**Kick-off: spraying robot for window makers**

Joinery firms that coat wooden windows are short of skilled sprayers. We will build them a six-axis painting robot arm on a 3 m floor rail, with a station that cleans its gun. Plan for 60 a year.

**What it must do**
- Carry 15 kg, centred up to 80 mm in front of the tool flange and 80 mm off its axis. Reach is 3,150 mm from the arm's upright axis to the wrist centre.
- Cover frames that hang on 6 m carrier bars, 0.4 to 2.4 m above the floor and 1.5 m from the rail's centre line, with the nozzle 250 mm off the work.
- Travel at least 1.8 m, at 1 m/s. Axis speeds from foot to flange: 180, 180, 200, 410, 360 and 610°/s.
- Turn at least 320° about its foot. The gun turns at least 270° either way, to follow all four sides of a frame.
- Bring the nozzle back within ±1 mm.
- Spray primer and top coat, and flush between them. A worn paint line must come out without opening the arm, and a leak must not reach the wiring.

**Where it works**
- Waterborne paint only, no solvent vapour. Overspray and wash-down: IP65, and IP67 at the wrist.
- Supplies arrive at the rail's end from a control cabinet outside the booth: 400 V three-phase, 24 V, air at 6 bar.
- Tool flange to ISO 9409-1-50-4-M6.
- End stops on the travel and the first three axes must hold the arm at full speed, load and reach, as ISO 10218-1 asks.
- At most 1,800 kg in all, so that a 2 t forklift can set it down.

**Cost**
Works cost of €55,000 without the cabinet, and no more than €50,000 of tooling. Processes and suppliers are open.

# The design

**What the frames ask of the arm**

The frames' middle is 1.4 m up, so I put the shoulder there: the arm foot at 760 mm on a riser, the shoulder 640 above it. Links of 1,150 and 1,840 mm, the second offset by 190, give 150 + 1,150 + √(190² + 1,840²) = 3,150 mm.

At the end of a carrier bar the carriage covers 1 m of the 3 m. The wrist is then 2.09 m from the shoulder horizontally and at most 1.27 m vertically, or 2.44 m of the 3.00 m that the links span.

**Two metres of travel from three metres of bed**

Between the end stops lie 2,790 mm. Less the 580 carriage, two 80 buffers, two 15 strikers and 10 of overrun at each end, 2,000 remain. A 900 mm carriage would leave 1,680, below the target.

With the arm stretched across the rail, about 2,900 N m tips the carriage. Over guides 270 apart that adds 10.7 kN to the 4.4 kN of weight on one side, 7.6 kN a block, and lifts the other side. So I use size 35 profile guides, whose blocks hold both ways, and anchor the feet.

A ball screw of 20 mm lead would turn at 3,000 rpm over some 2.7 m and whirl. A rack does not care about length. A 3 kW motor with a 10:1 gearbox and a 25-tooth, module 3 pinion gives 1,600 N, or 1.8 m/s² on the 900 kg that move.

The bed is two 100 x 250 x 10 steel tubes, about 300 kg together. Solid bars of that outline would weigh 1,160 kg and break the mass limit. Two flat bars carry guides and rack. They are welded on, stress relieved, then milled to 18 mm in one setting.

**Keeping weight off the shoulder**

The stretched arm with its load needs about 2,600 N m at J2 (estimated; the payload alone is 15 × 9.81 × 3.21 = 470). A 7.5 kW motor on a 153:1 reducer gives 23.9 × 153 × 0.8 = 2,925 N m. That makes a spring or gas balancer unnecessary, which helps the cost.

The three wrist motors, 9 kg together, sit at the elbow. Out at the wrist they would take most of J3's reserve and stand in the spray. The price is three concentric shafts through the forearm.

Base, turret and upper arm are ductile iron, 2.4 times as stiff as aluminium in the same section. From the elbow outward, where weight has the longest lever, castings are A356. The forearm is 138 mm outside and 122 inside near its root; even the whole J3 peak of 2,450 N m puts only 24 MPa in it.

**Torque, axis by axis**

| Axis | Needs | Rated |
|---|---|---|
| J1 | acceleration only; 4,900 N m peak on 600 kg m² reaches 180°/s in about 0.4 s | 1,960 N m |
| J2 | 2,600 N m | 2,900 |
| J3 | about 750 N m | 930 |
| J4 | 32 N m | 39 |
| J5 | 32 N m | 44 |
| J6 | 15 × 9.81 × 0.08 = 12 N m | 22 |

Ratings hold to 3,000 motor rpm and then fall at constant power. At top speed that leaves J2 1,900 N m, J3 690, J4 24 and J5 27.5, each less than it needs in its worst pose, so full speed there is for short moves only.

J1 to J3 use cycloidal reducers. One arcminute of play is 0.9 mm at 3,150; a plain planetary gearbox with three would use 2.7 of the 2 mm band. J4 to J6 use strain wave units. Three motor sizes serve all seven axes.

**Three long shafts that must not whirl**

The outer shaft is 35 mm with a 26 bore. Carried only at the elbow and the forearm's tip, it and the shafts inside would whirl near 4,600 rpm, below J6's 5,083. A third bearing cuts the longest span to 673 mm and lifts that to about 9,000 by the beam formula. Loose splines may lower it to about 7,000, still to be tested.

**Stops that give way once**

A fixed J1 stop with the same 64 mm dog and two 80 mm buffers on a 45 mm wall would take about 57° of the circle and leave 303°. So the dog lays a swinging lever onto either buffer, and J1 makes a full turn. The stretched arm brings 2,950 J; the buffer takes 1,640 and the lever bends for the rest: 4,260 N m over 18° is 1,340 J against 1,310.

At J2 a 60 x 8 steel tube flattens by 30 mm at 92 kN, which is 2,760 J against 2,750. Its 44 mm bore leaves another 14 mm, or about 1,290 J at the same force. J3 has a padded steel post that bends: 34 kN over 16 mm takes 544 of 650 J, and the pad the other 106. The rail's buffers take 800 J against 450.

**Paint, cables and hoses**

Apart from the cleaner's water and lead, the lines run in a chain between the bed's beams. The arm harness rises through the hollow J1 reducer and crosses the elbow through J3's. An in-line J1 motor would block that way.

A colour valve on the carriage switches primer, top coat and flush water. The paint hose lies loose in an unbroken guard hose of some 6.5 m up to the gun, so it draws out, and a leak runs outside.

A hollow wrist would hide the gun's hoses but cost far more. Mine run outside, through two guide eyes in which they slide and turn, with 3,000 mm free between elbow and gun.

Left open, J3's tube would lead wash water into the upper arm. So a bush closes the elbow's 53 mm bore round the harness, as one does over J1, and the 28 mm bundle twists in its grommet's greased lips.

The carriage's valve box is shut, as louvres would let the wash-down in; its 19 W at most warm it by about 4 K. Lips on all four sides carry the door's foam gasket, and 14 screws, at most 145 mm apart, keep the 2 mm door flat on it. The trigger hose lets out some 0.6 l at each stroke, which is 8 mbar in the 70 l box, so a relief valve in the floor opens at 3.

**Making sixty a year**

The tooling limit rules out dies, so housings are sand cast from patterns, with 1.5° of draft and 3 mm of stock on milled faces. Bed and riser are welded from tube and plate. Gears are hobbed and case-hardened, shafts turned, sheet parts laser-cut and folded. Belt covers are printed in PA12. The cleaner is 304 sheet. Motors, reducers, guides, chain, bevels, gun and valves are bought.

**Assembly and service**

First the bed with guides, rack and carriage; then the riser, with base and turret joined on the bench; then upper arm, elbow and forearm. The wrist is built aside and plugs in by splines on a 100 mm spigot. With eight M6 screws out it draws off as a unit. Gun head and arm harness follow, then the valve box, connector panel, rail cables and covers; grease, oil and zeroing come last. The elbow cap is bedded in flange sealant, since dry it would let wash water in.

**Check against the brief**

- Payload: every axis holds it at rest by the estimates above, to be confirmed by weighing; continuous work at top speed and full stretch is not covered.
- Reach: met, 3,150 mm.
- 6 m bars: met on distance, 2.44 of 3.00 m; gun paths to be tested.
- Rail: bed 3,000 mm, though at one end the rack stands 64 past it and, at the end of travel, the drive motor 320 and the chain's bend about 350. Travel met, 2,000 mm. 1 m/s met at 2,550 motor rpm.
- Axis speeds: met, at 4,065 to 5,083 motor rpm, all within the motors' limits; in their worst poses J2 to J5 reach theirs in short moves only.
- Turning: met, 360° at the foot and 360° either way at the gun.
- ±1 mm: to be tested; at the nozzle J1's reducer and spur pair have about 1.2 mm of play and the rack 0.36, which leaves little room.
- Two paints and flushing: met. Drawing out the paint hose, and keeping a leak off the arm's wiring by the guard hose: to be tested. Missed in the chain, where the paint supply hoses lie unguarded beside the cables. These and the flush water's need unbroken guard hoses there too, with ends clear of the wiring; the chain's room for them has to be checked.
- IP65 and IP67: the arm, the wrist and the carriage's valve box have lip seals, O-rings, grommets and gaskets; to be tested. Missed at the upper arm's shoulder, where a 236 mm recess is open round the harness. It needs a cover with a seal in which the harness can twist; how tightly the harness then bends behind the cover has to be worked out. Nothing is rated for solvent vapour.
- Supplies: met at the rail, where a regulator drops the 6 bar for the air cap; the cleaner's water and 24 V lead need a run of their own.
- Gun cleaner: within reach, its brush 1.95 m from J1's axis at the near end of travel; how well it cleans is to be tested.
- Tool flange: met, with four M6 on a 50 mm circle, a 31.5 mm recess and a 6 mm dowel.
- End stops: to be tested; the sums above hold with the motors' torque off, J2's with 14 mm of its tube's bore to spare. The J1, J2 and J3 parts are renewed after a full-speed overrun.
- Mass: to be weighed; the budget is 1,300 kg, possibly nearer 1,500, against 1,800.
- Works cost and tooling: not costed, so neither the €55,000 nor the €50,000 is shown; quotes for bought parts, castings and patterns have to be added up before release. Sand castings, no balancer, outside hoses and shared motors serve it.

Weak spots that stay open: with J4 and J6 both a full turn the same way, the hoses twist 720° / 3 m = 240°/m, too much for a long life, and they bend tightly at J5's ends. J4 and J6 need a joint limit that leaves the gun its 270°, the hoses' bend has to be worked out, and the buyer must be asked whether he takes them as wear parts. Past about 125° of J5 the gun can meet the fork, so the controller must keep it turned away. Some cast rims stay square under their paint; they need rounding before it goes on.

**Open points**

The model below doesn't have these yet:
- Leak protection in the chain: holds up release, before paint or flush water is connected.
- Sealing of the upper arm at the shoulder: holds up release, before the first wash-down.
- Controller limits for the gun's hoses and the fork: hold up release, before the gun is first moved under power.

design.py (build123d, millimetres) builds the pieces and their assembly, and ends with product, the parts list, where each made piece names the folder of its shop programs. Its other words: bodies: what moves as one, the first standing still; joins: how the copies of a body hold; joints: a tree, each at 0 in the pose drawn; stops: copies that meet at the end of a range; loops: pins that close a linkage; couples: gears, screws, belts and cables; order: each copy with the way it comes from, and how far; show: about six seconds of the product at work; stands: false if it is held, hung or bolted down; mounted: what a wall, door or bench holds; yearly: how many are made in a year; spec: the ratings, loads, sizes and flows of such a product; drives: what moves each axis; tools: tool points with their payload; harnesses: wires and cables with their ends, holds and runs, cut to length. Part 1 of 6:

FILE: design.py
"""Six-axis window spraying robot on a 3 m floor rail: reach 3,150 mm, payload 15 kg."""

import math
from bisect import bisect
from collections import defaultdict, namedtuple
from contextlib import contextmanager
from functools import cache
from itertools import accumulate

from build123d import *


# ---------------------------------------------------------------- Axes and pose
FOOT_Z = 760  # arm foot above the floor
SHOULDER = (150, 640)  # J2 ahead of J1 and above the foot
ARM_L = 1150  # J2 to J3
FOREARM_UP, FOREARM_L = 190, 1840  # J4 axis above J3; wrist centre along it
FLANGE_L = 110  # wrist centre to tool flange
YAW, LEAN, DIP, NOD = -5, 22, 17, 65
STROKE = (-920, 1080)
DRAFT, STOCK = 1.5, 3  # of the sand castings
EDGE_BREAK = 0.3  # of cut edges that a hand meets: drawn on brushed plates, cut by the programs on milled faces
PLAY, SLIP = 0.04, 0.14  # off a pilot; off the large spigots of the forearm
TIGHT, SNUG, BOND = 0.01, 0.02, 0.03  # on a shaft in ball bearings (k5); off one whose rings slide on (g6); round a bonded or floating outer ring

# ---------------------------------------------------------------- Standard parts
PITCH = {3: 0.5, 4: 0.7, 5: 0.8, 6: 1, 8: 1.25, 10: 1.5, 12: 1.75, 16: 2, 20: 2.5}
CLEAR = {3: 3.4, 4: 4.5, 5: 5.5, 6: 6.6, 8: 9, 10: 11, 12: 13.5, 16: 17.5}
HEAD = {3: (5.5, 2.5), 4: (7, 3), 5: (8.5, 4), 6: (10, 5), 8: (13, 6), 10: (16, 8), 12: (18, 10), 16: (24, 14)}  # ISO 4762: head, key
BEARINGS = {6700: (10, 15, 4), 6900: (10, 22, 6), 6704: (20, 27, 4), 6804: (20, 32, 7), 6807: (35, 47, 7), 6007: (35, 62, 14),
            6812: (60, 78, 10), 6817: (85, 110, 13), 6820: (100, 125, 13)}
KEYS = {10: (3, 1.8, 1.4), 16: (5, 3, 2.3), 22: (6, 3.5, 2.8), 32: (10, 5, 3.3), 35: (10, 5, 3.3)}  # DIN 6885, by shaft: width, depth in shaft, in hub
TUBE_KEYS = {20: (4, 1.6, 2.6), 35: (6, 3, 3.2)}  # smaller, for the walls of the hollow shafts
CIRCLIPS = {20: (19, 1.2, 23), 22: (23, 1, 19), 62: (65, 2, 54)}  # DIN 471 and 472, by seat: groove, thickness, free edge at the ring's mean width
DOWEL_FOOT, DOWEL_GRIP = 12, {6: 0.025, 8: 0.025, 10: 0.025, 16: 0.04, 25: 0.04}  # a locating pin's foot (s6): length, and oversize by diameter
GASKET_T, GASKET_GAP, FOAM_T, FOAM_GAP = 1, 0.8, 3, 2  # rubber and closed-cell foam, free and squeezed
CORD, GROOVE = 2, (2.6, 1.6)  # an O-ring round a pilot; width and depth of its groove
Bolts = namedtuple("Bolts", "count circle m")
Motor = namedtuple("Motor", "frame pilot pilot_l bolts flange shaft shaft_l key_l stator brake encoder")  # all are rated at 3,000 rpm, and run to 5,000 (wrist: 6,000)
MAIN_MOTOR = Motor(180, 114.3, 4, Bolts(4, 200, 12), 18, 35, 66, 36, 150, 195, 235)  # 7.5 kW, 23.9 N m: J1 and J2
SHAFT_TAP, DRAW_SCREW_L, DRAW_SCREW_Z = (8, 20), 100, 150  # in the main motors' shaft end: thread and depth; the screw that holds J2's input gear there, and its seat
MID_MOTOR = Motor(130, 110, 6, Bolts(4, 145, 8), 12, 22, 58, 32, 150, 200, 240)  # 3 kW, 9.55 N m: J3 and rail
WRIST_MOTOR = Motor(80, 70, 5, Bolts(4, 90, 6), 8, 16, 55, 45, 95, 130, 160)  # 0.75 kW, 2.39 N m
Cycloid = namedtuple("Cycloid", "flange pilot output bore length flange_from flange_to case_bolts output_bolts")
J1_RV = Cycloid(368, 300, 260, 112, 102, 35, 75, Bolts(12, 335, 12), Bolts(12, 200, 16))  # size 200C
J2_RV = Cycloid(325, 284, 245, 34, 110, 42, 70, Bolts(16, 304, 12), Bolts(12, 190, 16))  # size 320E
J3_RV = Cycloid(250, 210, 176, 72, 73, 25, 50, Bolts(12, 232, 10), Bolts(8, 136, 12))  # size 100C
J1_RATIO, J2_RATIO, J3_RATIO, J4_RATIO, J5_RATIO, J6_RATIO, RAIL_RATIO = 34.86, 153, 36.75, 50, 80, 50, 10

# ---------------------------------------------------------------- Spur gears
Gear = namedtuple("Gear", "module teeth width bore hub hub_l screw keys", defaults=[KEYS])  # teeth from z = 0, the hub behind them
RAIL_PINION = Gear(3, 25, 28, 32, 58, 16, 8)
J1_PINION = Gear(2.5, 26, 22, 35, 56, 18, 6)
J3_PINION = Gear(2, 22, 18, 22, 38, 20, 5)
J4_PINION, J4_WHEEL = Gear(1.5, 33, 10, 16, 32, 44, 5), Gear(1.5, 47, 10, 35, 52, 24, 5, TUBE_KEYS)
J5_PINION, J5_WHEEL = Gear(1.5, 40, 10, 16, 32, 22, 5), Gear(1.5, 40, 10, 20, 34, 10, 4, TUBE_KEYS)
J6_PINION, J6_WHEEL = Gear(1.5, 40, 10, 16, 32, 14, 5), Gear(1.5, 40, 10, 10, 20, 10, 4)
Wheel = namedtuple("Wheel", "module teeth width web bore recess bolts flange tube")  # on the centre gear of a hollow reducer
J1_WHEEL = Wheel(2.5, 110, 20, 10, 100, 240, Bolts(8, 130, 6), 150, 85)
J3_WHEEL = Wheel(2, 73, 16, 8, 60, 120, Bolts(8, 86, 5), 100, 50)
WHEEL_SEAT = 10  # the wheel's seat behind its reducer
BACKLASH = 0.06  # of the module
SET_SCREW = 10  # from the end of the hub

# ---------------------------------------------------------------- Rail
BED_L, BED_W, BED_Z = 3000, 400, 20
BEAM_W, BEAM_H, BEAM_WALL, BEAM_R = 100, 250, 10, 15
END_T, TROUGH_T, TROUGH_Z = 10, 6, 158
BEAM_L, TROUGH_W = BED_L - 2 * END_T, BED_W - 2 * BEAM_W
TIE = (160, 80, 6, 12)  # cross tie: width, height, wall, corner
VENT = 5  # in the underside of each closed tube
BEAM_HOLE, BEAM_HOLES = 12, [(440 * k - 1385, z) for k in range(7) for z in (-35, 20)]  # in the outer wall, for lifting lugs
SEAT_W, SEAT_T, SEAT_Y = 110, 18, 150
SEAT_STOCK = 4  # milled off both seats in one setting, once the bed is welded and stress relieved
SEAT_Z = BED_Z + BEAM_H + SEAT_T
FEET_X, FOOT_Y = (-1300, 0, 1300), 265
FOOT_PLATE, FOOT_PLATE_Z, PAD = (160, 105, 20), 40, (250, 110, 20)
GUSSET, GUSSET_X = (90, 70, 10), 66
HOLD_DOWN, ANCHORS = [(-42, 0), (42, 0)], [(-103, 0), (103, 0)]
GUIDE_Y, GUIDE_X, GUIDE_L, GUIDE_W, GUIDE_H, GUIDE_PITCH = 135, 80, 2640, 34, 29, 80  # size 35 profile guide
GUIDE_HOLES = [GUIDE_PITCH * (k + 0.5) - GUIDE_L / 2 for k in range(GUIDE_L // GUIDE_PITCH)]
BLOCK_X, BLOCK_L, BLOCK_W, BLOCK_H, BLOCK_HOLES = 190, 112, 70, 48, 50
RACK_S, RACK_TEETH, RACK_Y, RACK_HOLE_Y = 29, 159, -202, 16  # square section; pitch line; holes behind it
RACK_PITCH = math.pi * RAIL_PINION.module
RACK_L = RACK_TEETH * RACK_PITCH
RACK_HOLES = [120 * (k - 5.5) for k in range(12)]
RACKS_X = [s * RACK_L / 2 - 7 * RACK_PITCH for s in (-1, 1)]  # with a buffer squeezed home the pinion's axis is still 30 from the last tooth
EDGE_HOLES = [(x, SEAT_T / 2) for x in range(-1360, 1400, 80)]  # in the rack seat's edge
CAM, CAMS_X, CAM_Y, CAM_HOLES = (150, 20, 34), (-1245, 875), 190, (-30, 30)  # overtravel cams, 2 under the sensor and 3 past the stroke
STOP, STOP_WALLS, STOP_HOLES = (95, 60, 128), (25, 30), [(52, -15), (52, 15)]  # an angle: upright and foot; x from the buffer's seat
STOPS_X, STOP_Y, BUFFER_Z, STRIKER_T = (-1315, 1475), 148, 88, 15  # the strikers meet the buffers 10 past the stroke
RAIL_BUFFER, BUFFER_STUD = (80, 80), (12, 14)  # takes 800 J in 56; the 900 kg that move bring 450 J at 1 m/s

# ---------------------------------------------------------------- Carriage, riser, box, chain
CARRIAGE_Z, CARRIAGE_T, CARRIAGE_L, CARRIAGE_W = SEAT_Z + BLOCK_H, 30, 580, 500
DECK_Z = CARRIAGE_Z + CARRIAGE_T
LAND_Y, LAND_H = (BLOCK_W / 2 - GUIDE_Y, 95), 3  # left between the milled seats of the blocks; the near pair bears on its edge
WING_X, WING_Y = -630, (-325, 90)  # carries the drive and the chain
DRIVE_AT = (-545, RACK_Y - RAIL_PINION.module * RAIL_PINION.teeth / 2)
GEARBOX, GEARBOX_H, GEARBOX_PILOT, GEARBOX_BOLTS = 150, 160, 110, Bolts(4, 170, 10)
GEARBOX_INPUT = (-115, 90)  # motor face and axis height
RAIL_PINION_Z = SEAT_Z + 2
GUARD, GUARD_T, GUARD_HOLES = (150, 116, 164), 3, (-25, 25)
SENSOR_AT, SENSOR_HOLES = (-265, CAM_Y), [(-14, 0), (14, 0)]
FELT_TEETH, FELT_W, FELT_AXLE = 17, 24, 12  # a felt pinion rolls in the rack and greases its flanks
OILER_AT = (-435, RACK_Y - RAIL_PINION.module * FELT_TEETH / 2)
RISER, RISER_WALL, RISER_R = 450, 10, 45
RISER_FOOT, RISER_TOP = (570, 500, 22), (540, 540, 27)  # both are faced after welding
RISER_H = FOOT_Z - RISER_TOP[2] - DECK_Z - RISER_FOOT[2]
RISER_BOLTS = [(x, y) for x in (-258, 258) for y in (-210, -70, 70, 210)]
FOOT_DOWEL, RISER_DOWELS = (16, 40), [(-258, 0), (258, 0)]  # a round and a diamond pin, here and under the base
HAND_HOLE_Z, RISER_COVER_T, RISER_GLAND = -25, 4, (-20, -138)  # from the tube's middle
DRAIN_AT, DRAIN_VALVE = (150, 0), (20, 1.5)  # in the riser's floor: thread and pitch
COLOUR_VALVE_AT, COLOUR_VALVE_HOLES, COLOUR_VALVE_H = (-400, RISER_GLAND[0]), [(-55, 0), (55, 0)], 70
BOX, BOX_AT, BOX_T, BOX_LIP = (456, 250, 616), (-68, -325, 270), 2, 26  # width, depth, height; middle of its lower back edge
BOX_RAIL, BOX_RAILS_Z, BOX_HOLES_X = (100, 50, 8, 14, 220), (190, 390), (-80, 80)
DOOR_HOLES = [(x, z) for x in (-214, 214) for z in (30, 169, 308, 447, 586)]
BOX_SILL, SILL_HOLES_X = 14, (-71, 71)  # height of the lips at floor and roof, over which the air filter's bowl passes; their screws
SILL_HOLES = [(x, z) for x in SILL_HOLES_X for z in (BOX_T + BOX_SILL / 2, BOX[2] - BOX_T - BOX_SILL / 2)]
BOX_DRAIN = (-120, -125)  # in the box's floor: lets out the valves' exhaust air
LINK_PITCH, LINK_W, LINK_H, LINK_BARS, LINK_HOLE_Y = 100, 165, 56, (36, 64), 55
LINKS_LOW, LINKS_BENT, LINKS_HIGH, CHAIN_X = 7, 7, 6, -490
CHAIN_TURN = 180 / LINKS_BENT
CHAIN_RISE = LINK_PITCH / math.tan(math.radians(CHAIN_TURN / 2))
CHAIN_END_X = CHAIN_X - (LINKS_LOW - LINKS_HIGH + 1) * LINK_PITCH + LINK_BARS[1]  # screws of the moving end
POST_X, POST_W, POST_T, POST_FOOT = -590, 160, 6, [(-550, -55), (-550, 55)]  # the chain's bracket

# ---------------------------------------------------------------- Base (x ahead, y left, z above the foot)
BASE_FOOT, BASE_FOOT_T, BASE_TOP = 540, 26, 300
BASE_BOLTS = [(a * x, b * y) for x, y in ((244, 200), (200, 244)) for a in (-1, 1) for b in (-1, 1)]
BASE_DOWELS = [(-252, 130), (130, -252)]
RISER_TOP_DOWELS = [(-x, -y) for x, y in BASE_DOWELS]
BASE_DECK, J1_Z = 204, 228  # underside of the deck; the reducer's seat
PANEL_X, PANEL, PANEL_WAY, PANEL_Z, PANEL_T = 336, (256, 170), (210, 128), 105, 4
PANEL_FACE = PANEL_X + FOAM_GAP + PANEL_T
PANEL_HOLES = [(y, PANEL_Z + z) for y in (-116, 0, 116) for z in (-75, 75)]
# J1's stop: a dog cast on the turret lays a lever over onto either buffer, so that the axis makes a full turn. The stretched arm brings 2,950 J with 15 kg at 180 degrees a second.
# The buffer has taken 1,640 J when it bears 95 kN. Then the lever bends over it at 4,260 N m, takes the rest in 18 degrees, and is renewed; its knob is still on the dog's flank.
# The pin lies in double shear, shut in between the floors of its bores in the base and in a bridge: 50 kN at most give it 51 MPa of shear and 240 of bending.
SWING_Y, SWING_Z, SWING_PIN = 262, 60, (25, 75)  # middle of the lever; its pivot
SWING_BORES, SWING_VENT = (29, 15), 7  # depth of the pin's bores in base and bridge; the hole that lets the air out behind it
SWING_T, SWING_L, SWING_W, SWING_EYE = 30, 216, 40, 56
SWING_LAY, SWING_HOME = 13, 25  # the lever touches a buffer, and has squeezed it by a third, as twice the drive's peak would
BRIDGE, BRIDGE_SLOT = (150, 50, 54), (92, 32)  # width, depth, height; its milled slot leaves the thickest plate (31.3) 0.6 of end play when painted
BRIDGE_HOLES = [(x, z) for x in (-60, 60) for z in (-14, 14)]
SWING_SEAT = SWING_Y - BRIDGE_SLOT[1] / 2
J1_BUFFER, J1_BUFFER_AT, EAR_T, EAR_R, SHELF = (80, 80), 120, 45, 42, (230, 92)  # along the lever; a shelf ties the two ears together
DOG_X, DOG_L, DOG_W, DOG_Z, DOG_FLANK = 300, 60, 64, 219, 86  # its flanks lean as the laid lever does
J1_DRAIN = (51, 230, 216)  # old grease leaves the reducer at this radius, and the base at this radius and height
SKIRT_DRAIN = (10, 14, 205, 180, 236)  # wash water leaves the skirt round the reducer at the rear: bore, countersink, the radii of its mouth and its end, height
GREASE_PLUG, OUTLET_PLUG = (10, 1), (16, 1.5)  # thread and pitch
# Zero: a pin through the dog into the base sets J1, and one through the carriage into the rack seat the rail. A level on two pins in the shoulder hub sets J2;
# on the turned barrel J3, on the hatch's seat J4, on the tool flange J5, and against its dowel J6.
ZERO_PIN, J1_ZERO_Z, J2_ZERO, RAIL_ZERO = 8, 272, [(-125, 0), (125, 0)], (-340, -162)
CARRIER_DOWEL = (10, 24)  # clocks a link on its reducer, between two screws
DIAMOND_LAND, DIAMOND_FLANK = 2, 30  # its head is relieved toward the pilot, so that their distance may stray by 0.12: width of a land, angle of the flats

# ---------------------------------------------------------------- Turret
TURRET_Z, TURRET_TOP, TURRET_PARTING = J1_Z + J1_RV.flange_to, 402, -80
J1_MOTOR_AT, J1_MOTOR_Z = (-150, TURRET_PARTING), 406
TURRET_PLAN = [(0, 0, 202), (*J1_MOTOR_AT, 128), (0, 0, 202), (150, TURRET_PARTING, 58)]
GEAR_ROOM, J1_BEARING_Z, J1_SEAL = (335, 380), 370, (85, 100, 9)
J1_SEAL_Z = J1_BEARING_Z + BEARINGS[6820][2] + 2 + J1_SEAL[2]  # its back
MOUTH_T, MOUTH_Z, MOUTH_GROMMETS = 2, 405, {"Arm grommet": ((0, 17), 36, 28), "Motors grommet": ((0, -21), 26, 18.5)}  # a bush shuts the J1 tube: place, hole and bore of its grommets
TOWER_R, TOWER_Y = 180, (-130, -30)  # motor face, reducer face
J2_Y = TOWER_Y[1] + J2_RV.flange_to
# J2's stops: past either end of its range the arm meets a buffer, which takes a slow overrun, and a degree later a steel tube, 230 (forward) or 420 from the axis.
# The tube holds the drive's peak (34 kN) unharmed. From 71 kN it flattens, at 92 on average, and is renewed: 30 mm take the 2,750 J of the stretched, falling arm with 15 kg at 180 degrees a second.
CRUSH_D, CRUSH_WALL, CRUSH_L, CRUSH_HOLES, CRUSH_SCREW_Z = 60, 8, 90, [(0, -33), (0, 33)], 7
CRUSH_LUGS, CRUSH_LUG_W = [((162, 345), 52, 120), ((-211, 366), -20, 145)], 100  # the seat as its draft begins, its tilt, the tube's middle
J2_BUFFER, J2_BUFFER_Z, J2_REAR_BUFFER = (80, 50), 396, (-105, 110)
J2_RIB, J2_RIB_TILT, J2_RIB_Y = (101, 436), 45, 107  # the forward buffer's seat stands square to the arm's flank
DUCT = [(142, 660, 84), (-70, 365, 58)]  # the cable guide's head and foot
DUCT_Y, DUCT_FLOOR, DUCT_LID_T = (205, 268), 10, 3
DUCT_BOLTS = [(-92, 340), (-56, 340), (-92, 374), (-56, 374)]
DUCT_IN, DUCT_HOLE, DUCT_MOUTH = (-15, 438), 50, 90
LID_PLUG_AT, LID_PLUG = (104, 692), 30  # a sight hole over the shoulder's grommet

# ---------------------------------------------------------------- Upper arm (x from J2 to J3)
ARM_ROWS = [(x, y0, y1, -h, h, 4, 0) for x, y0, y1, h in (
    (40, 47, 160, 132), (150, 47, 168, 118), (290, 62, 190, 108), (575, 112, 228, 104), (850, 140, 252, 100), (1020, 143, 254, 98), (1120, 143, 254, 104))]
ARM_WALL = 9
ARM_PADS = [(240, -86), (425, 82)]  # where the crush tubes are met the wall is 24 thick: x, and z of its inside
WINDOW_X, WINDOW_Y, WINDOW, WINDOW_COVER, WINDOW_T = 580, 98, (120, 90), (156, 126), 3  # on the arm's inner side, to its tie and earth stud
WINDOW_HOLES = [(WINDOW_X + x, z) for x in (-62, 0, 62) for z in (-54, 54)]
ARM_BOSS_Y, ARM_TIE, ARM_EARTH = 208, (WINDOW_X - 24, -21), (WINDOW_X - 24, 21)  # inside the outer wall
RIM_CHANNEL = (52, 244)  # under the elbow hub's rim, so that the harness turns into the J3 tube on a wide bend: width and roof
J3_Y = 135
Hub = namedtuple("Hub", "x d inner floor outer recess")
LOW_HUB, TOP_HUB = Hub(0, 300, J2_Y - 4, 70, 176, 236), Hub(ARM_L, 244, J3_Y - 4, 160, 262, 180)
CAP_BOLTS, CAP_D = Bolts(8, 200, 6), 218

# ---------------------------------------------------------------- Elbow housing (x along the forearm, from J3)
ELBOW_Y = J3_Y - J3_RV.flange_to
J3_MOTOR_AT, J3_MOTOR_Y = (-95, 0), -8
J3_BEARING_Y, J3_SEAL = 18, (50, 62, 7)
J3_MOUTH_Y = J3_MOTOR_Y - MOUTH_T  # outer face of the bush that shuts the housing round the harness
ELBOW_PLAN, ELBOW_ROOM = [(0, 0, 136), (*J3_MOTOR_AT, 94)], (8, 66)  # the gear room
# J3's stop: the drive's peak puts 12 kN on the pad, and 210 MPa in the post. From 34 kN the post bends, takes the rest of 650 J in 16 mm, and is renewed; the horn then bears 100 MPa.
J3_STOP_AT, J3_POST, J3_PAD, J3_SPIGOT = (241, 42), (36, 135), (70, 60), 12
J3_FOOT, J3_FOOT_T = [(200, -8, 18), (250, -4, 18), (*J3_STOP_AT, 26), (196, 42, 18)], 25  # round its three screws and the post
J3_FOOT_HOLES = [(x, y) for x, y, _ in J3_FOOT if (x, y) != J3_STOP_AT]
HORN_POCKET, HORN_FLOOR = [(152, -26, 14), (234, 8, 16), (234, 34, 16), (152, 28, 14)], 38  # cored out behind the foot
CHAMBER = [(76, 4, 27), (76, 64, 27), (0, 50, 48), (-76, 64, 27), (-76, 4, 27), (-64, -74, 27), (0, -74, 30)]  # round the three wrist motors
CHAMBER_X, CHAMBER_Y, CHAMBER_WALL = (-135, 135), min(y - r for y, _, r in CHAMBER), 9
DOME = [(52, 12, 32), (52, 42, 32), (-52, 42, 32), (-42, -50, 32), (-10, -50, 32)]  # of their cover
LID_HOLES = [(93, 34), (45, 83), (-45, 83), (-93, 20), (-40, -92), (56, -45)]
WRIST_MOTORS = {"J4": (-36, -48), "J5": (48, 36), "J6": (-48, 36)}
WRIST_GEARS_X = {"J4": 196, "J5": 174, "J6": 162}  # rear face of each spur pair
BARREL_D, BARREL_X, BARREL_ROOM, BARREL_SEAT_X = 240, (150, 330), 190, 220
BARREL_HOLES = [(107 * math.cos(math.radians(a + b)), 107 * math.sin(math.radians(a + b))) for a in (0, 90, 180, 270) for b in (-13, 13)]
BARREL_WALL, BARREL_BEARING_X, BARREL_SEAL, BARREL_SEAL_X = (224, 256), 230, (40, 52, 7), 246  # closes the oil bath
BARREL_DOWEL, BARREL_DOWELS, BARREL_DOWEL_X = (8, 40), [(0, -108), (0, 108)], 122  # fast in the barrel, they clock the motor plate and then the housing
PLATE_BOLTS, PLATE_SEAT_X = Bolts(3, 216, 6), 142  # hold the motor plate and its motors on the barrel while the forearm is off
OIL_X, OIL_PLUGS = 208, ("+z", "-y", "-z")  # filler, level and drain; 0.8 l of gear oil VG 68

# ---------------------------------------------------------------- Forearm and its shafts
COLLAR_D, COLLAR_T, COLLAR_NECK, COLLAR_PILOT, COLLAR_BOLTS = 184, 22, 142, 116, Bolts(8, 160, 10)
FOREARM_END, NOSE_D, NOSE_SPIGOT, NOSE_BORE = 1250, 116, (100, 50), 86
# The wrist's flange: 400 N m pull 1.5 kN on a screw that is drawn to 10, and friction holds 790 N m against J4's 98.
NOSE_FLANGE_D, NOSE_FLANGE_T, NOSE_NECK, NOSE_BOLTS = 146, (14, 18), 121, Bolts(8, 132, 6)  # thickness on the forearm and on the nose
NOSE_DOWEL, NOSE_DOWELS = (6, 20), [(0, NOSE_BOLTS.circle / 2)]
FORK_ROOT, NOSE_FLOOR, SPINDLE_X, STEADY_T = 1480, 1385, 1394, 12  # the nose ends in a spindle, round which the fork's sleeve turns
J4_BEARING_X, J4_SEAL, J4_RING, J4_FLANGE_T = 1408, (90, 110, 8), (110, 20), 8  # in the sleeve: support bearing, lip seal, the reducer's output ring
J4_CORD, J4_GROOVE = 1.5, (2, 1.2)  # an O-ring round the output ring shuts the gap between sleeve and fork: its groove's width, and depth from the fork
J4_SEAT, J4_PILOT, J4_FIXED_BOLTS, J4_OUTPUT_BOLTS = 1437, 60, Bolts(12, 75, 4), Bolts(12, 101, 4)  # size 25
# The three long shafts are located at the elbow and plug into the wrist by splines, which slide as the forearm warms (0.4 mm at 25 K).
# The tubes' bores stay as drawn. Each has a short seat with a shoulder at either end for a ball bearing; between these, greased bushes on O-rings, crimped into a string with spacer tubes, steady the shaft within.
# The outer shaft has a bearing at either end of the forearm and one between them, which keeps the three from whirling at their top speeds.
Shaft = namedtuple("Shaft", "d bore start end key spline spline_l ease", defaults=[0])  # key: its middle and length; spline: width and depth of its four grooves; ease: on that width, for a bought hub
J4_SHAFT = Shaft(35, 26, 196, 1416, (214, 28), (6, 2), 22, 0.07)
J5_SHAFT = Shaft(20, 14, 174, 1482, (184, 14), (4, 1.2), 18)
J6_SHAFT = Shaft(10, 0, 144, 1643, (162, 14), (3, 1.2), 12)
Nest = namedtuple("Nest", "tube shaft bearing bushes cord spacer")  # cord: of the O-ring round each bush; spacer: its diameter and wall
NESTS = {"J5": Nest(J4_SHAFT, J5_SHAFT, 6704, 4, 1.5, (25.4, 0.9)), "J6": Nest(J5_SHAFT, J6_SHAFT, 6700, 5, 1, (13.5, 0.8))}
NEST_SEATS, SHAFT_LEAD = (12, 5), 0.5  # depth at the rear and the front; chamfer of a shaft's tip
BUSH_L, BUSH_SPIGOT, BUSH_PLAY = 14, 6, (0.15, 0.3)  # play on the shaft and in the tube
SNAP_RING = (19.2, 1.2, 22.2)  # groove, thickness, outside: one on either side of the J5 shaft's rear bearing
SNAP_RINGS_X = [J4_SHAFT.start + NEST_SEATS[0] + x for x in (-BEARINGS[6704][2] - SNAP_RING[1], 0)]
STEADY_BEARING_X, SEAL_RING = 1190, (J4_SHAFT.d, BARREL_SEAL[0], 17)  # the ring is the race of the oil seal, and the shoulder of the rear bearing
STEADY_X = FOREARM_END - NOSE_SPIGOT[1] - STEADY_T - 0.5
MID_STEADY_X, MID_RING_W = 515, 20  # the second steady lies in a ring cast in the forearm: its land and each of its slopes are this wide
MID_BEARING_X = MID_STEADY_X + STEADY_BEARING_X - STEADY_X
MOUTH_SEALS = {"J5": (20, 27, 4), "J6": (10, 15, 3)}  # keep the oil out of the hollow shafts

# ---------------------------------------------------------------- Wrist (from the wrist centre)
ROOT_X = FORK_ROOT - FOREARM_L
FORK_ROWS = [(x, -h, h, -w, w, n, 0) for x, h, w, n in (
    (ROOT_X - 8, 58, 58, 2), (ROOT_X + 14, 58, 59, 2.1), (-300, 58, 72, 3.2), (-230, 60, 78, 4), (-120, 64, 80, 4), (-20, 68, 80, 4), (68, 68, 80, 4))]
CHEEK_Y, GAP_Y, GAP_X, GAP_WALL = 59, 46, -137, 15
J5_CROSS_X, J6_CROSS_X = -264, -199  # the two bevel stages in the fork
HATCH_X, HATCH, HATCH_WAY, HATCH_Z, HATCH_T = -243, (124, 74), (104, 48), 55, 3
# Both bevel stages run in 0.9 l of semi-fluid gear grease (NLGI 00), which covers their mesh in any pose. It is pumped in at one plug and out at the other; a lip seal closes each shaft.
FORK_PLUGS = [("-z", -320, -57), ("+z", -167, 61)]  # the way each looks, x and z
CARTRIDGE_SEAL, QUILL_SEAL = (13, 19, 3), (20, 28, 4)  # behind the bearing next to each gear
HATCH_HOLES = [(HATCH_X + x, y) for x in (-48, 48) for y in (-30, 30)]
WRIST_COVER, WRIST_COVER_H = [(0, 0, 58), (J5_CROSS_X, 0, 42)], 32
WRIST_COVER_HOLES = [(x, s * z) for x, z in ((-62, 42), (-165, 36)) for s in (-1, 1)]
CARTRIDGE_Y, CARTRIDGE_D, CARTRIDGE_BOSS, CARTRIDGE_BOLTS = (32, 69), 48, 32, Bolts(4, 59, 4)
MITRE_TOE, MITRE_BACK, MITRE_KEY = {20: 11, 28: 17}, 31, (22, 14)  # from the cone's apex; a shim behind each gear sets its mesh
SHAFT_HEAD, END_WASHER, STUB_Z = 14, (4.3, 16, 1.5), -8  # a short shaft's screw and washer draw its stack against its head
QUILL_APEX, QUILL_X, QUILL_HEAD, QUILL_BORE = FOREARM_L + J5_CROSS_X, FORK_ROOT + 8, 24, 12  # the J5 mitre's hollow shaft
QUILL_FRONT, QUILL_KEY = QUILL_APEX - CARTRIDGE_Y[0], (QUILL_APEX - 24, 12)
QUILL_CASE_D, QUILL_BOLTS, QUILL_SEAL_X = 46, Bolts(4, 53, 3), QUILL_FRONT - 12
CARTRIDGE_RING, QUILL_RING = (CARTRIDGE_D, CHEEK_Y - 6), (QUILL_CASE_D, FORK_ROOT + 18)  # an O-ring seals each in the fork: the bore, and the groove's middle
PULLEY_TEETH, PULLEY_D, PULLEY_Y, BELT_W, BELT_BACK = 24, 37.1, 79, 9, 1.7  # HTD 5M
PULLEY_KEY, PULLEY_SEAT = (76, 10), 83
BELTS = {"J5": (650, 22), "J6": (520, 24)}  # length, with 2 to spare for fitting; where the roller stands once it has taken that up
ROLLER_X, ROLLER_D, TENSION, TENSION_SLOTS = -113, 35, (72, 28, 8), [(-26, 0), (26, 0)]
TENSION_HOLES = [(ROLLER_X + x, 23) for x, _ in TENSION_SLOTS]
TRUNNION_Y, TRUNNION_SEAL = 39, (40, 47, 4)  # between its bearing and its seal
J5_FACE, J5_PILOT, J5_SEAL, J5_CASE_BOLTS, J5_OUTPUT_BOLTS = 31, 72, (72, 84, 7), Bolts(8, 83, 5), Bolts(8, 32, 5)  # size 20
J6_SEAT, J6_FACE, J6_PILOT, J6_SEAL, J6_CASE_BOLTS, J6_OUTPUT_BOLTS = 62, 93, 56, (63, 80, 8), Bolts(8, 70, 4), Bolts(8, 22, 4)  # size 17
OUTPUT_D = 48  # output flange of both units
TILT_Y, TILT_D, TILT_NOSE_D, TILT_X = 43, 100, 87, (-85, 102)
ISO_FLANGE, ISO_RECESS, ISO_BOLTS, ISO_DOWEL = 63, 31.5, Bolts(4, 50, 6), (25, 0)  # ISO 9409-1-50-4-M6

# ---------------------------------------------------------------- Gun head (z out of the flange, y toward the work)
STEM_D, STEM_L, STEM_HOLES = 38, 115, [(-10, 0), (10, 0)]
MANIFOLD, MANIFOLD_Y = (70, 80), (-30, 110)
GUN_Z = MANIFOLD[1] / 2
GUN_HOLES = [(x, GUN_Z + z) for x in (-27, 27) for z in (-27, 27)]
AIR_WAYS = [(14, GUN_Z - 16), (-14, GUN_Z - 16)]  # atomising and trigger air
PORT_SEAL, PORT_RECESS = (8, 1.5), (11.2, 1.2)  # O-ring: bore, cord; its recess
AIR_PORT_Y, STRAINER_Y, REGULATOR_BOLTS = 98, 75, Bolts(4, 38, 5)
STRAINER_HOLES, STRAINER_PORTS = [(x, STRAINER_Y) for x in (-22, 22)], [(0, STRAINER_Y + y) for y in (-22, 22)]  # its screws; paint in and out
PAINT_WAYS = [(MANIFOLD_Y[0], STRAINER_Y - 18), (MANIFOLD_Y[1], STRAINER_Y + 18)]

# ---------------------------------------------------------------- Ties, sockets, boards and valves
TIE_T, TIE_W, TIE_X, TIE_H, TIE_SEAT = 3, 20, 36, 28, 40  # a tie bracket: where its tie lies from its screw; its spot face
HANGER_SCREW, HANGER_R, HANGER_H = 57, 12, 88  # a hanger holds the harness on a hollow axis
TROUGH_TIES = [(1200, 0), (650, 0), (100, 0)]
HOSES = {"atomising air": 8, "trigger air": 6, "purge air": 6}  # from the box to the base: outside; their wall is 1
FLUIDS, GUARD_HOSE = ["flush water", "primer", "top coat"], 11  # the water enters the colour valve furthest from its outlet
EYE_D, EYE_WALL, EYE_W, EYE_AT = 30, 5, 16, (33, 15)  # a hose guide, in which the bundle slides and turns: bore, wall, width, and its eye from its screw
HOSE_GUIDES, WRIST_RUN = [(440, 69), (1050, 56)], 3000  # their places on the forearm, and its radius there; the hoses' free length from the elbow to the gun head
BED_EARTH, BASE_EARTH, BOX_EARTH = (1000, -75), (305, -120), (-130, 190)
RING_T = 1.2  # of a ring terminal
MOTOR_TIE, SENSOR_TIE = (-490, -122), (-310, 60)
DECK_TIES = [(DUCT_IN[0], 150), (-28, -165)]
DUCT_ANGLE = math.degrees(math.atan2(SHOULDER[1] - DUCT_IN[1], SHOULDER[0] - DUCT_IN[0]))
HEAD_CLIP, CLIP_D, CLIP_AT = (-10, 50), 19, (18, 11)  # the hose clip lies flat on the manifold, beside the stem, where the fork leaves the hoses room: its screw, its bore, and its eye from its screw
Plug = namedtuple("Plug", "length hood_h gland gland_z")  # a heavy-duty housing and its hood; the gland's outside, and its height on the hood
SIZE_10B, SIZE_16B = Plug(73, 58, 28, 32), Plug(93, 76, 40, 44)  # with an M25 gland; with an M32, which clamps 18 to 25
SOCKETS, SOCKET_SIZES, SOCKET_H = [(y, PANEL_Z) for y in (-75, -20, 35)], [SIZE_16B, SIZE_10B, SIZE_10B], 29
GLAND_L, LATCH_Z = 22, -16
SOCKET_HOLES = [(y + a * 16, z + b * (size.length / 2 + 5)) for (y, z), size in zip(SOCKETS, SOCKET_SIZES) for a in (-1, 1) for b in (-1, 1)]
UNIONS = [(85, PANEL_Z + z) for z in (-35, 0, 35)]
TRAY, TRAY_Z, STANDOFF_H, BOARD_T = (180, 120, 3), 44, 8, 1.6
BATTERY_BOARD, BATTERY_BOARD_AT = (90, 100), (-130, 0)
EARTH_BAR, EARTH_BAR_AT, EARTH_BAR_HOLES = (10, 114, 10), (-66, 0), [(0, -51), (0, 51)]  # on bare metal of the tray
EARTH_TERMINALS = [(0, 9 * (k - 4.5)) for k in range(10)]
VALVE_BOARD, VALVE_BOARD_AT = (100, 70), (20, 490)
BOX_GLAND, HOSE_GLAND, LAMP_AT, ELBOW_GLAND = (-190, 360), (-190, 280), (-14, -175), (-88, FOREARM_UP + 34)
VALVES_AT, FILTER_AT, AIR_REGULATOR_AT, WALL_HOLES = (60, 290), (0, 120), (-105, 450), [(-45, 0), (45, 0)]
VALVE_PORTS = {use: (30 * (k - 1), z) for uses, z in ((HOSES, 48), (FLUIDS, 24)) for k, use in enumerate(uses)}
FLUID_PORTS, OUTLET_Z = dict(zip(FLUIDS, (-30, 0, 30))), 55
J1_PLUGS, J2_PLUGS, J3_PLUGS = [(60, -160)], [(SHOULDER[0], SHOULDER[1] + z) for z in (-120, 120)], [(-10, 56), (40, 44)]  # grease in and out

# ---------------------------------------------------------------- Nets, in the order of the pins
ARM_AXES = ["J1", "J2", "J3", "J4", "J5", "J6"]
ENCODER_BUS = ["ENC_24V", "0V", *(f"{axis}_{line}" for axis in ARM_AXES for line in "AB"), "SCREEN"]
CONTROL_NETS = ["24V_IN", "GND", "ATOMISE", "TRIGGER", "FLUSH", "PRIMER", "TOP_COAT", "LIMIT", "AIR_SET"]
REGULATOR_NETS = ["+24V", "AIR_SET", "GND"]
SENSOR_NETS, VALVE_NETS, LAMP_NETS = ["+24V", "GND", "LIMIT"], ["+24V", *(f"COIL{k + 1}" for k in range(5))], ["+24V", "COIL2"]

# ---------------------------------------------------------------- Gun cleaner (from the middle of its upright face)
CLEANER_AT, CLEANER_T, CLEANER_BASE = (-3060, -45), 2, (600, 410, 6)
CLEANER_FOOT, CLEANER_TOP, CLEANER_H, CLEANER_W = 520, 340, 680, 390
CLEANER_SLOT = (60, 435, 475)  # depth, bottom, top
BRUSH_AT, BRUSH_D, BRUSH_BOLTS = (190, 0), 180, Bolts(4, 204, 5)
BALL_AT, BALL_D, BALL_H = (230, 160), 32, 56  # on the cleaner's top: the nozzle is brought to it, to check the tool point
CHUTE_D, CHUTE_Z, PAIL = 254, 430, (280, 330, 400)  # a chute leads all that is flushed into a pail: bottom, rim, height
WALL_FOOT, WALL_SCREWS = 30, [(-18, -120), (-18, 120)]  # the upright wall comes off to change the pail
WASH_AT = (BRUSH_AT[0], 590)  # the wash jet, under the brush


# ================================================================ Sketches and features
WAY = {"x": Vector(1, 0, 0), "y": Vector(0, 1, 0), "z": Vector(0, 0, 1)}
CENTRE = [(0, 0)]
CUT, KEEP = Mode.SUBTRACT, Mode.INTERSECT


def point(axis, h, at=(0, 0)):
    """The point at h along an axis; at: its other two coordinates, in the order x, y, z."""
    return Vector({"x": (h, *at), "y": (at[0], h, at[1]), "z": (*at, h)}[axis])


def heading(way):
    return WAY[way[1]] * (1 if way[0] == "+" else -1)


def level(axis, h):
    return {"x": Plane.YZ.offset(h), "y": Plane.XZ.offset(-h), "z": Plane.XY.offset(h)}[axis]


def seat(way, h=0, at=(0, 0), turn=0):
    """A place whose z points along way."""
    return Plane(point(way[1], h, at), WAY["z" if way[1] == "x" else "x"], heading(way)).location * Rot(0, 0, turn)


def polar(r, degrees, at=(0, 0)):
    return at[0] + r * math.cos(math.radians(degrees)), at[1] + r * math.sin(math.radians(degrees))


def ring(bolts, at=(0, 0)):
    return [polar(bolts.circle / 2, 360 * (k + 0.5) / bolts.count, at) for k in range(bolts.count)]


def carrier_dowel(unit, at=(0, 0)):
    return [polar(unit.output_bolts.circle / 2, 0, at)]


def square(side, at=(0, 0)):
    return [(at[0] + a * side / 2, at[1] + b * side / 2) for a in (-1, 1) for b in (-1, 1)]


def corners_of(size, at=(0, 0), inset=5):
    return [(at[0] + a * (size[0] / 2 - inset), at[1] + b * (size[1] / 2 - inset)) for a in (-1, 1) for b in (-1, 1)]


def shifted(points, by):
    return [(p[0] + by[0], p[1] + by[1], *p[2:]) for p in points]


def discs(d, at=CENTRE):
    with BuildSketch() as s:
        with Locations(*at):
            Circle(d / 2)
    return s.sketch


def oblong(w, h, r=0, at=CENTRE):
    with BuildSketch() as s:
        with Locations(*at):
            if 2 * r == min(w, h):
                SlotOverall(max(w, h), 2 * r, rotation=90 * (h > w))
            elif r:
                RectangleRounded(w, h, r)
            else:
                Rectangle(w, h)
    return s.sketch


def outline(corners):
    """A polygon; a third number rounds that corner."""
    turning = sum(a[0] * b[1] - a[1] * b[0] for a, b in zip(corners, [*corners[1:], corners[0]]))
    with BuildSketch() as s:
        Polygon(*[c[:2] for c in corners[::1 if turning > 0 else -1]], align=None)
        for x, y, r in (c for c in corners if len(c) == 3):
            fillet(s.vertices().sort_by_distance((x, y, 0))[0], r)
    return s.sketch


def hull(circles, grow=0):
    """A band stretched round circles (x, y, radius), which are listed anticlockwise."""
    pairs = list(zip(circles, [*circles[1:], circles[0]]))
    outs = [math.degrees(math.atan2(b[1] - a[1], b[0] - a[0]) - math.acos((a[2] - b[2]) / math.dist(a[:2], b[:2]))) for a, b in pairs]
    with BuildSketch() as s:
        with BuildLine():
            for k, (a, b) in enumerate(pairs):
                sweep = (outs[k] - outs[k - 1]) % 360
                ThreePointArc(*[polar(a[2] + grow, outs[k - 1] + sweep * f, a) for f in (0, 0.5, 1)])
                Line(polar(a[2] + grow, outs[k], a), polar(b[2] + grow, outs[k], b))
        make_face()
    return s.sketch


def folded(path, t):
    """The section of sheet t thick along its middle line, with inner bend radii of 1.5 t."""
    sides = []
    for side in (1, -1):
        row = []
        for k, p in enumerate(map(Vector, path)):
            ways = [(Vector(b) - Vector(a)).normalized() for a, b in zip(path[max(k - 1, 0):k + 1], path[max(k, 1):k + 2])]
            normal = Vector(0, 0, 1).cross(ways[0] + ways[-1]) / (1 + ways[0].dot(ways[-1]))
            q, turn = p + normal * (side * t / 2), ways[0].cross(ways[-1]).Z
            row.append((q.X, q.Y, 1.5 * t if turn * side > 0 else 2.5 * t) if len(ways) == 2 else (q.X, q.Y))
        sides += row[::side]
    return outline(sides)


def prism(axis, sketch, a, b, mode=Mode.ADD):
    extrude(level(axis, min(a, b)) * sketch, abs(b - a), dir=WAY[axis], mode=mode)


def rod(axis, d, a, b, at=CENTRE):
    prism(axis, discs(d, at), a, b)


def bore(axis, d, a, b, at=CENTRE):
    prism(axis, discs(d, at), a, b, CUT)


def tap(axis, m, mouth, end, at=CENTRE):
    """Blind tapped holes, drilled three pitches deeper than their thread."""
    bore(axis, m, mouth, end, at)
    bore(axis, round(m - PITCH[m], 1), end, end + math.copysign(3 * PITCH[m], end - mouth), at)


def spin(profile, axis="z", at=(0, 0), mode=Mode.ADD):
    """Revolves corners (radius, h) about an axis."""
    revolve(seat("+" + axis, 0, at) * (Plane.XZ * outline(profile)), Axis(point(axis, 0, at), WAY[axis]), mode=mode)


def socket(axis, d, mouth, floor, at=(0, 0), lead=0.5):
    """A bore that fits, with its lead-in chamfer."""
    spin([(0, mouth), (d / 2 + lead, mouth), (d / 2, mouth + math.copysign(lead, floor - mouth)), (d / 2, floor), (0, floor)], axis, at, CUT)


def sealed_socket(axis, d, mouth, floor, at=(0, 0)):
    """A bore that fits, with the groove for an O-ring at its mouth."""
    ledge = mouth + math.copysign(GROOVE[1], floor - mouth)
    bore(axis, d + 2 * GROOVE[0], mouth, ledge, [at])
    socket(axis, d, ledge, floor, at)


def pilot_groove(d, z):
    """For an O-ring that seals against a bore: the diameters of its floor and of the bore, and its two flanks."""
    return d - 2 * GROOVE[1], d, z - GROOVE[0] / 2, z + GROOVE[0] / 2


def groove_room(d, z):
    floor, _, a, b = pilot_groove(d, z)
    return slab("z", discs(d - PLAY) - discs(floor), a, b)


def groove_ring(d):
    """Bore and cord of the O-ring as it lies in that groove, squeezed by a fifth."""
    return d - GROOVE[1] - CORD, CORD


def break_edges(plate, axis, size):
    """Chamfers a plate's outline at both ends along an axis; size 0 leaves the blank as cut."""
    if size:
        faces = plate.faces().sort_by(Axis((0, 0, 0), WAY[axis]))
        chamfer(faces[0].outer_wire().edges() + faces[-1].outer_wire().edges(), size)


def break_strip_edges(strip, size):
    """The same on all four cut sides of a folded strip, whose lips a hand grips."""
    if size:
        chamfer(strip.faces().filter_by(GeomType.PLANE).sort_by(SortBy.AREA)[:4].edges(), size)


def tie_seat(axis, face, way, at, depth=10):
    """The spot face and tapped hole for a tie bracket; way: 1 if the face looks along the axis."""
    bore(axis, TIE_SEAT, face, face + 6 * way, at)
    tap(axis, 6, face, face - depth * way, at)


def drafted(axis, sketch, parting, *ends, edge=0):
    """A cast body that tapers from the parting to each end, where its edge is rounded."""
    with BuildPart() as p:
        for end in ends:
            way = WAY[axis] * math.copysign(1, end - parting)
            for face in (level(axis, parting) * sketch).faces():
                extrude(face if face.normal_at().dot(way) > 0 else -face, abs(end - parting), taper=DRAFT)
            if edge and abs(end - parting) > edge:
                fillet(p.faces().sort_by(Axis((0, 0, 0), way))[-1].edges(), edge)
    return p.part

def ridged(solid, axis, pull, parting, a, b, reach):
    """Trims a body to the machining stock on its faces a and b, which is drafted from the parting."""
    third = next(k for k in "xyz" if k not in (axis, pull))
    rise = reach * math.tan(math.radians(1.1))
    corners = [(h + s * (STOCK - 1 + rise * (1 - abs(k))), parting + s * k * reach) for h, s in ((b, 1), (a, -1)) for k in (-1.2, 0, 1.2)]
    with BuildPart() as p:
        add(solid)
        prism(third, outline(corners if axis < pull else [c[::-1] for c in corners]), -2000, 2000, KEEP)
    return p.part


def turned(profile, axis="z", at=(0, 0)):
    with BuildPart() as p:
        spin(profile, axis, at)
    return p.part


def slab(axis, sketch, a, b):
    with BuildPart() as p:
        prism(axis, sketch, a, b)
    return p.part


def spur_outline(module, teeth):
    """Involute teeth of 20 degrees, the first on +x."""
    pitch, angle = module * teeth / 2, math.radians(20)
    base, root, tip = pitch * math.cos(angle), pitch - 1.25 * module, pitch + module
    involute = lambda a: math.tan(a) - a
    half = lambda r: math.degrees((math.pi / 2 - BACKLASH) / teeth + involute(angle) - involute(math.acos(min(base / r, 1))))
    start = max(base, root)
    arc = lambda *spots: Edge.make_three_point_arc(*[polar(r, a) for r, a in spots])
    tooth = [arc(*[(r, side * half(r)) for r in (start, (start + tip) / 2, tip)]) for side in (-1, 1)]
    tooth += [Edge.make_line(polar(root, side * half(root)), polar(start, side * half(start))) for side in (-1, 1) if start > root]
    tooth += [arc(*[(tip, f * half(tip)) for f in (-1, 0, 1)]), arc(*[(root, a) for a in (half(root), 180 / teeth, 360 / teeth - half(root))])]
    return Face(Wire([edge.rotate(Axis.Z, 360 * k / teeth) for k in range(teeth) for edge in tooth]))


def keyway(d, a, b, keys=KEYS):
    """The keyway of a hub, on +x."""
    width, _, depth = keys[d]
    prism("z", oblong(d / 2 + depth, width, at=[((d / 2 + depth) / 2, 0)]), a, b, CUT)


def key_seat(d, z, length, keys=KEYS):
    """The keyway of a shaft, on +x."""
    width, depth, _ = keys[d]
    prism("x", oblong(width, length, width / 2, [(0, z)]), d / 2 - depth, d, CUT)


def fitted_key(d, a, b):
    """The key that a bought shaft comes with, on +x."""
    width, _, depth = KEYS[d]
    prism("x", oblong(width - PLAY, b - a, (width - PLAY) / 2, [(0, (a + b) / 2)]), 0, d / 2 + depth - 0.2)


def spline_groove(shaft):
    """One of the four, open at the shaft's end."""
    width = shaft.spline[0] + shaft.ease
    return oblong(width, shaft.spline_l + width + 4, width / 2, [(0, shaft.end - shaft.spline_l / 2)])


def spline_bore(shaft):
    """Clears the corners of the grooves' flat floors."""
    return shaft.d - 2 * shaft.spline[1] + 0.9


def spline_lead(shaft):
    """The cone at a hub's mouth opens wider than the shaft, which has to find it unseen."""
    return shaft.spline[1] + 0.3


def spline_section(shaft):
    """The hole in a four-splined hub, which bears on its flanks."""
    with BuildSketch() as s:
        Circle(shaft.d / 2 + 0.1)
        with PolarLocations(shaft.d / 2, 4):
            Rectangle(shaft.d / 2, shaft.spline[0] - BOND, mode=CUT)
        Circle(spline_bore(shaft) / 2)
    return s.sketch


def spline_socket(shaft, mouth):
    """Takes a shaft's splined end, with 2 to slide in and room for the broach's chips."""
    socket("z", spline_bore(shaft), mouth, shaft.end + 4, lead=spline_lead(shaft))
    prism("z", spline_section(shaft), mouth, shaft.end + 2, CUT)


# ================================================================ Lofted bodies
def section(x, y0, y1, z0, z1, n, mid, slope, side):
    """The outline across X at x: y0 to y1 wide at height mid, z0 to z1 high. n: 2 an ellipse, 3 full, 6 nearly square; (above, below) if they differ. Both halves lean in from mid by slope, the draft."""
    y, half, edges = (y0 + y1) / 2, (y1 - y0) / 2, []
    for high, power in zip((z1 - mid, z0 - mid), n if isinstance(n, tuple) else (n, n)):
        if abs(high) < 1e-6:
            edges.append(Edge.make_line((x, y1, mid), (x, y0, mid)))
            continue
        lean = min(slope * abs(high), 0.6 * half)
        turns = [k * math.pi / 400 for k in range(401)]
        rise = [abs(math.sin(t)) ** (2 / power) if 0 < k < 400 else 0 for k, t in enumerate(turns)]
        fine = [Vector(x, y + (half - lean * r) * math.copysign(abs(math.cos(t)) ** (2 / power), math.cos(t)), mid + high * r) for t, r in zip(turns, rise)]
        run = [0, *accumulate((b - a).length for a, b in zip(fine, fine[1:]))]
        spots = [(bisect(run, s := run[-1] * k / 12) - 1, s) for k in range(1, 12)]
        points = [fine[0], *(fine[i] + (fine[i + 1] - fine[i]) * ((s - run[i]) / (run[i + 1] - run[i])) for i, s in spots), fine[-1]]
        ways = [Vector(0, -lean, way * high).normalized() * (run[-1] / 12) for way in (1, -1)]
        edges.append(Edge.make_spline(points, ways, parameters=list(range(13)), scale=False))
    return Wire([edges[side < 0], Edge.make_line((x, y0, mid), (x, y1, mid))] if side else edges)


def rounded(s, depth, how):
    """Rows that close the end s over depth: a "dome", a barrel about "y" or "z" (which narrows at its tip, for draft), or "flat" with an edge of that radius."""
    x, y0, y1, z0, z1, n, mid = s
    y, out = (y0 + y1) / 2, []
    for f in (0.12, 0.2, 0.3, 0.4, 0.5, 0.6, 0.7, 0.8, 0.87, 0.93, 0.97, 0.99, 1):
        fy, fz = {"dome": (f, f), "y": (1, f), "z": (f, 1 - (1 - f) ** 4 * 1.3), "flat": (1, 1)}[how]
        edge = abs(depth) * (1 - f) * (how == "flat")
        out.append((x + depth * (1 - math.sqrt(1 - f * f)), y + (y0 - y) * fy + edge, y + (y1 - y) * fy - edge, mid + (z0 - mid) * fz + edge, mid + (z1 - mid) * fz - edge, n, mid))
    return out


def even(rows):
    """Rows at even steps, on curves that pass through the given ones and never overshoot them: a loft through uneven sections bulges."""
    flat = [(*r[:5], *(r[5] if isinstance(r[5], tuple) else (r[5], r[5])), r[6]) for r in rows]
    steps = [math.hypot(b[0] - a[0], max(abs(v - u) for u, v in zip(a[1:5], b[1:5]))) for a, b in zip(flat, flat[1:])]
    rates = [[(v - u) / h for u, v in zip(a, b)] for a, b, h in zip(flat, flat[1:], steps)]
    slopes = [rates[0], *([2 * p * q / (p + q) if p * q > 0 else 0 for p, q in zip(a, b)] for a, b in zip(rates, rates[1:])), rates[-1]]
    out, count = [], min(max(round(sum(steps) / 15), 20), 40)
    for i in range(count):
        s, k = i * sum(steps) / (count - 1), 0
        while k < len(steps) - 1 and s > steps[k]:
            s, k = s - steps[k], k + 1
        t, h = s / steps[k], steps[k]
        r = [(1 + 2 * t) * (1 - t) ** 2 * a + t * (1 - t) ** 2 * h * p + t * t * (3 - 2 * t) * b + t * t * (t - 1) * h * q for a, b, p, q in zip(flat[k], flat[k + 1], slopes[k], slopes[k + 1])]
        out.append((*r[:5], (r[5], r[6]), r[7]))
    return out


def laid(rows, wall, start, end, past):
    rows = [(*r[:5], r[5] if len(r) > 5 else 2.5, r[6] if len(r) > 6 else (r[3] + r[4]) / 2) for r in rows]
    if wall:
        slope = lambda k, i: (rows[min(k + 1, len(rows) - 1)][i] - rows[max(k - 1, 0)][i]) / (rows[min(k + 1, len(rows) - 1)][0] - rows[max(k - 1, 0)][0])
        rows = [(r[0], *(r[i] + wall * math.hypot(1, slope(k, i)) * (1 if i % 2 else -1) for i in range(1, 5)), *r[5:]) for k, r in enumerate(rows)]
    for way, how in ((1, start), (-1, end)):
        first, rest = (rows[0], rows[1:]) if way > 0 else (rows[-1], rows[-2::-1])
        first = (first[0] + way * (wall if how else -past * bool(wall)), *first[1:])
        rows = ((rounded(first, way * max(how[0] - wall, 1), how[1]) if how else [first]) + rest)[::way]
    return even(rows)


def body(rows, wall=0.0, start=None, end=None, side=0, past=1.0, draft=1.5, at=Plane.XY):
    """A smooth solid along X through rows (x, y0, y1, z0, z1, n, mid); n and mid may be left off; mid = z0 (a flat bottom) is for solid bodies with square or dome ends only.
    start, end: (depth, "dome", "y", "z" or "flat") closes that end inside the first or last x, round or with an edge radius, and the next row lies further in than depth; None cuts it square and leaves it open.
    With wall: the room inside, which runs past an open end. side: 1 or -1 gives only what lies above or below mid; a room then reaches 1 past it, so that a half shell is the one less the other. at: where X, Y and Z lie."""
    rows = [(*r[:6], r[6] - side * bool(wall)) for r in laid(rows, wall, start, end, past)]
    near = [(rows[max(k - 1, 0)], rows[min(k + 1, len(rows) - 1)]) for k in range(len(rows))]
    steep = [min(math.hypot(1, max(abs(b[1] - a[1]), abs(b[2] - a[2])) / (b[0] - a[0])), 4) for a, b in near]
    return Solid.make_loft([at * section(*r, math.tan(math.radians(draft)) * s, side) for r, s in zip(rows, steep)])


# ================================================================ Rail bed
def box_tube(axis, w, h, wall, r, length):
    with BuildPart() as p:
        prism(axis, oblong(w, h, r), -length / 2, length / 2)
        prism(axis, oblong(w - 2 * wall, h - 2 * wall, r - wall), -length / 2, length / 2, CUT)
    return p.part


def make_bed_beam():
    with BuildPart() as p:
        add(box_tube("x", BEAM_W, BEAM_H, BEAM_WALL, BEAM_R, BEAM_L))
        bore("z", VENT, -BEAM_H, 0)
        bore("y", BEAM_HOLE, -BEAM_W / 2, 0, BEAM_HOLES)
    return p.part


def make_cross_tie():
    with BuildPart() as p:
        add(box_tube("y", *TIE, TROUGH_W))
        bore("z", VENT, -TIE[1], 0)
    return p.part


def make_trough_floor():
    with BuildPart() as p:
        prism("z", oblong(BEAM_L, TROUGH_W), 0, TROUGH_T)
        bore("z", 6, 0, TROUGH_T, [(CHAIN_X - LINK_BARS[0], s * LINK_HOLE_Y) for s in (-1, 1)] + TROUGH_TIES + [BED_EARTH])
    return p.part


def make_end_plate(edge=EDGE_BREAK):
    half, gap, floor = BED_W / 2, TROUGH_W / 2, TROUGH_Z - BED_Z
    with BuildPart() as p:
        prism("z", outline([(-half, 0, BEAM_R), (half, 0, BEAM_R), (half, BEAM_H), (gap, BEAM_H), (gap, floor, 5), (-gap, floor, 5), (-gap, BEAM_H), (-half, BEAM_H)]), 0, END_T)
        break_edges(p, "z", edge)
    return p.part


RACK_SEAT_HOLES = {8: [(GUIDE_X + x, -GUIDE_Y) for x in GUIDE_HOLES] + [(middle + x, RACK_Y + RACK_HOLE_Y) for middle in RACKS_X for x in RACK_HOLES]}
GUIDE_SEAT_HOLES = {8: [(GUIDE_X + x, GUIDE_Y) for x in GUIDE_HOLES], 6: [(x + h, CAM_Y) for x in CAMS_X for h in CAM_HOLES], 12: [(x + s * along, STOP_Y + y) for x, s in zip(STOPS_X, (1, -1)) for along, y in STOP_HOLES]}


def seat_strip(side, holes, edge):
    """A flat bar on a beam; holes: {thread: places on the bed}."""
    with BuildPart() as p:
        prism("z", oblong(BED_L, SEAT_W), 0, SEAT_T)
        break_edges(p, "x", edge)
        for m, places in holes.items():
            bore("z", m, 0, SEAT_T, shifted(places, (0, -side * SEAT_Y)))
    return p.part


def make_rack_seat(edge=EDGE_BREAK):
    with BuildPart() as p:
        add(seat_strip(-1, RACK_SEAT_HOLES, edge))
        tap("y", 8, -SEAT_W / 2, 8 - SEAT_W / 2, EDGE_HOLES)
        bore("z", ZERO_PIN, 0, SEAT_T, shifted([RAIL_ZERO], (0, SEAT_Y)))
    return p.part


def make_guide_seat(edge=EDGE_BREAK):
    return seat_strip(1, GUIDE_SEAT_HOLES, edge)


def make_foot_plate():
    w, depth, t = FOOT_PLATE
    back = BED_W / 2 - FOOT_Y
    with BuildPart() as p:
        prism("z", outline([(-w / 2, back), (w / 2, back), (w / 2, back + depth, 10), (-w / 2, back + depth, 10)]), 0, t)
        bore("z", 20, 0, t)
        bore("z", CLEAR[12], 0, t, HOLD_DOWN)
    return p.part


def make_foot_gusset():
    out, high, t = GUSSET
    with BuildPart() as p:
        prism("z", outline([(0, 0), (out, 0), (out, 15), (20, high), (0, high)]), 0, t)
    return p.part


def make_floor_pad():
    with BuildPart() as p:
        prism("z", oblong(*PAD[:2], 10), 0, PAD[2])
        bore("z", 12, 0, PAD[2], HOLD_DOWN)
        bore("z", CLEAR[16], 0, PAD[2], ANCHORS)
    return p.part


def make_guide_rail():
    half = [(GUIDE_W / 2, 0), (GUIDE_W / 2, 8), (12, 13), (12, 18), (GUIDE_W / 2, 23), (GUIDE_W / 2, 26), (14, GUIDE_H)]
    with BuildPart() as p:
        prism("x", outline(half + [(-y, z) for y, z in half[::-1]]), -GUIDE_L / 2, GUIDE_L / 2)
        bore("z", CLEAR[8], 0, GUIDE_H, [(x, 0) for x in GUIDE_HOLES])
        bore("z", 14, GUIDE_H - 12, GUIDE_H, [(x, 0) for x in GUIDE_HOLES])
    return p.part


def make_guide_block():
    half = [(18, 0), (18, 9), (13, 14), (13, 18.9), (17.1, 23), (17.1, 26), (13.1, GUIDE_H + 1)]
    with BuildPart() as p:
        prism("z", oblong(80, BLOCK_W), 7, BLOCK_H)
        prism("z", oblong(BLOCK_L, BLOCK_W - 2, 3), 7, BLOCK_H - 1)
        prism("x", outline(half + [(-y, z) for y, z in half[::-1]]), -BLOCK_L, BLOCK_L, CUT)
        bore("z", 8, BLOCK_H - 13, BLOCK_H, square(BLOCK_HOLES))
    return p.part
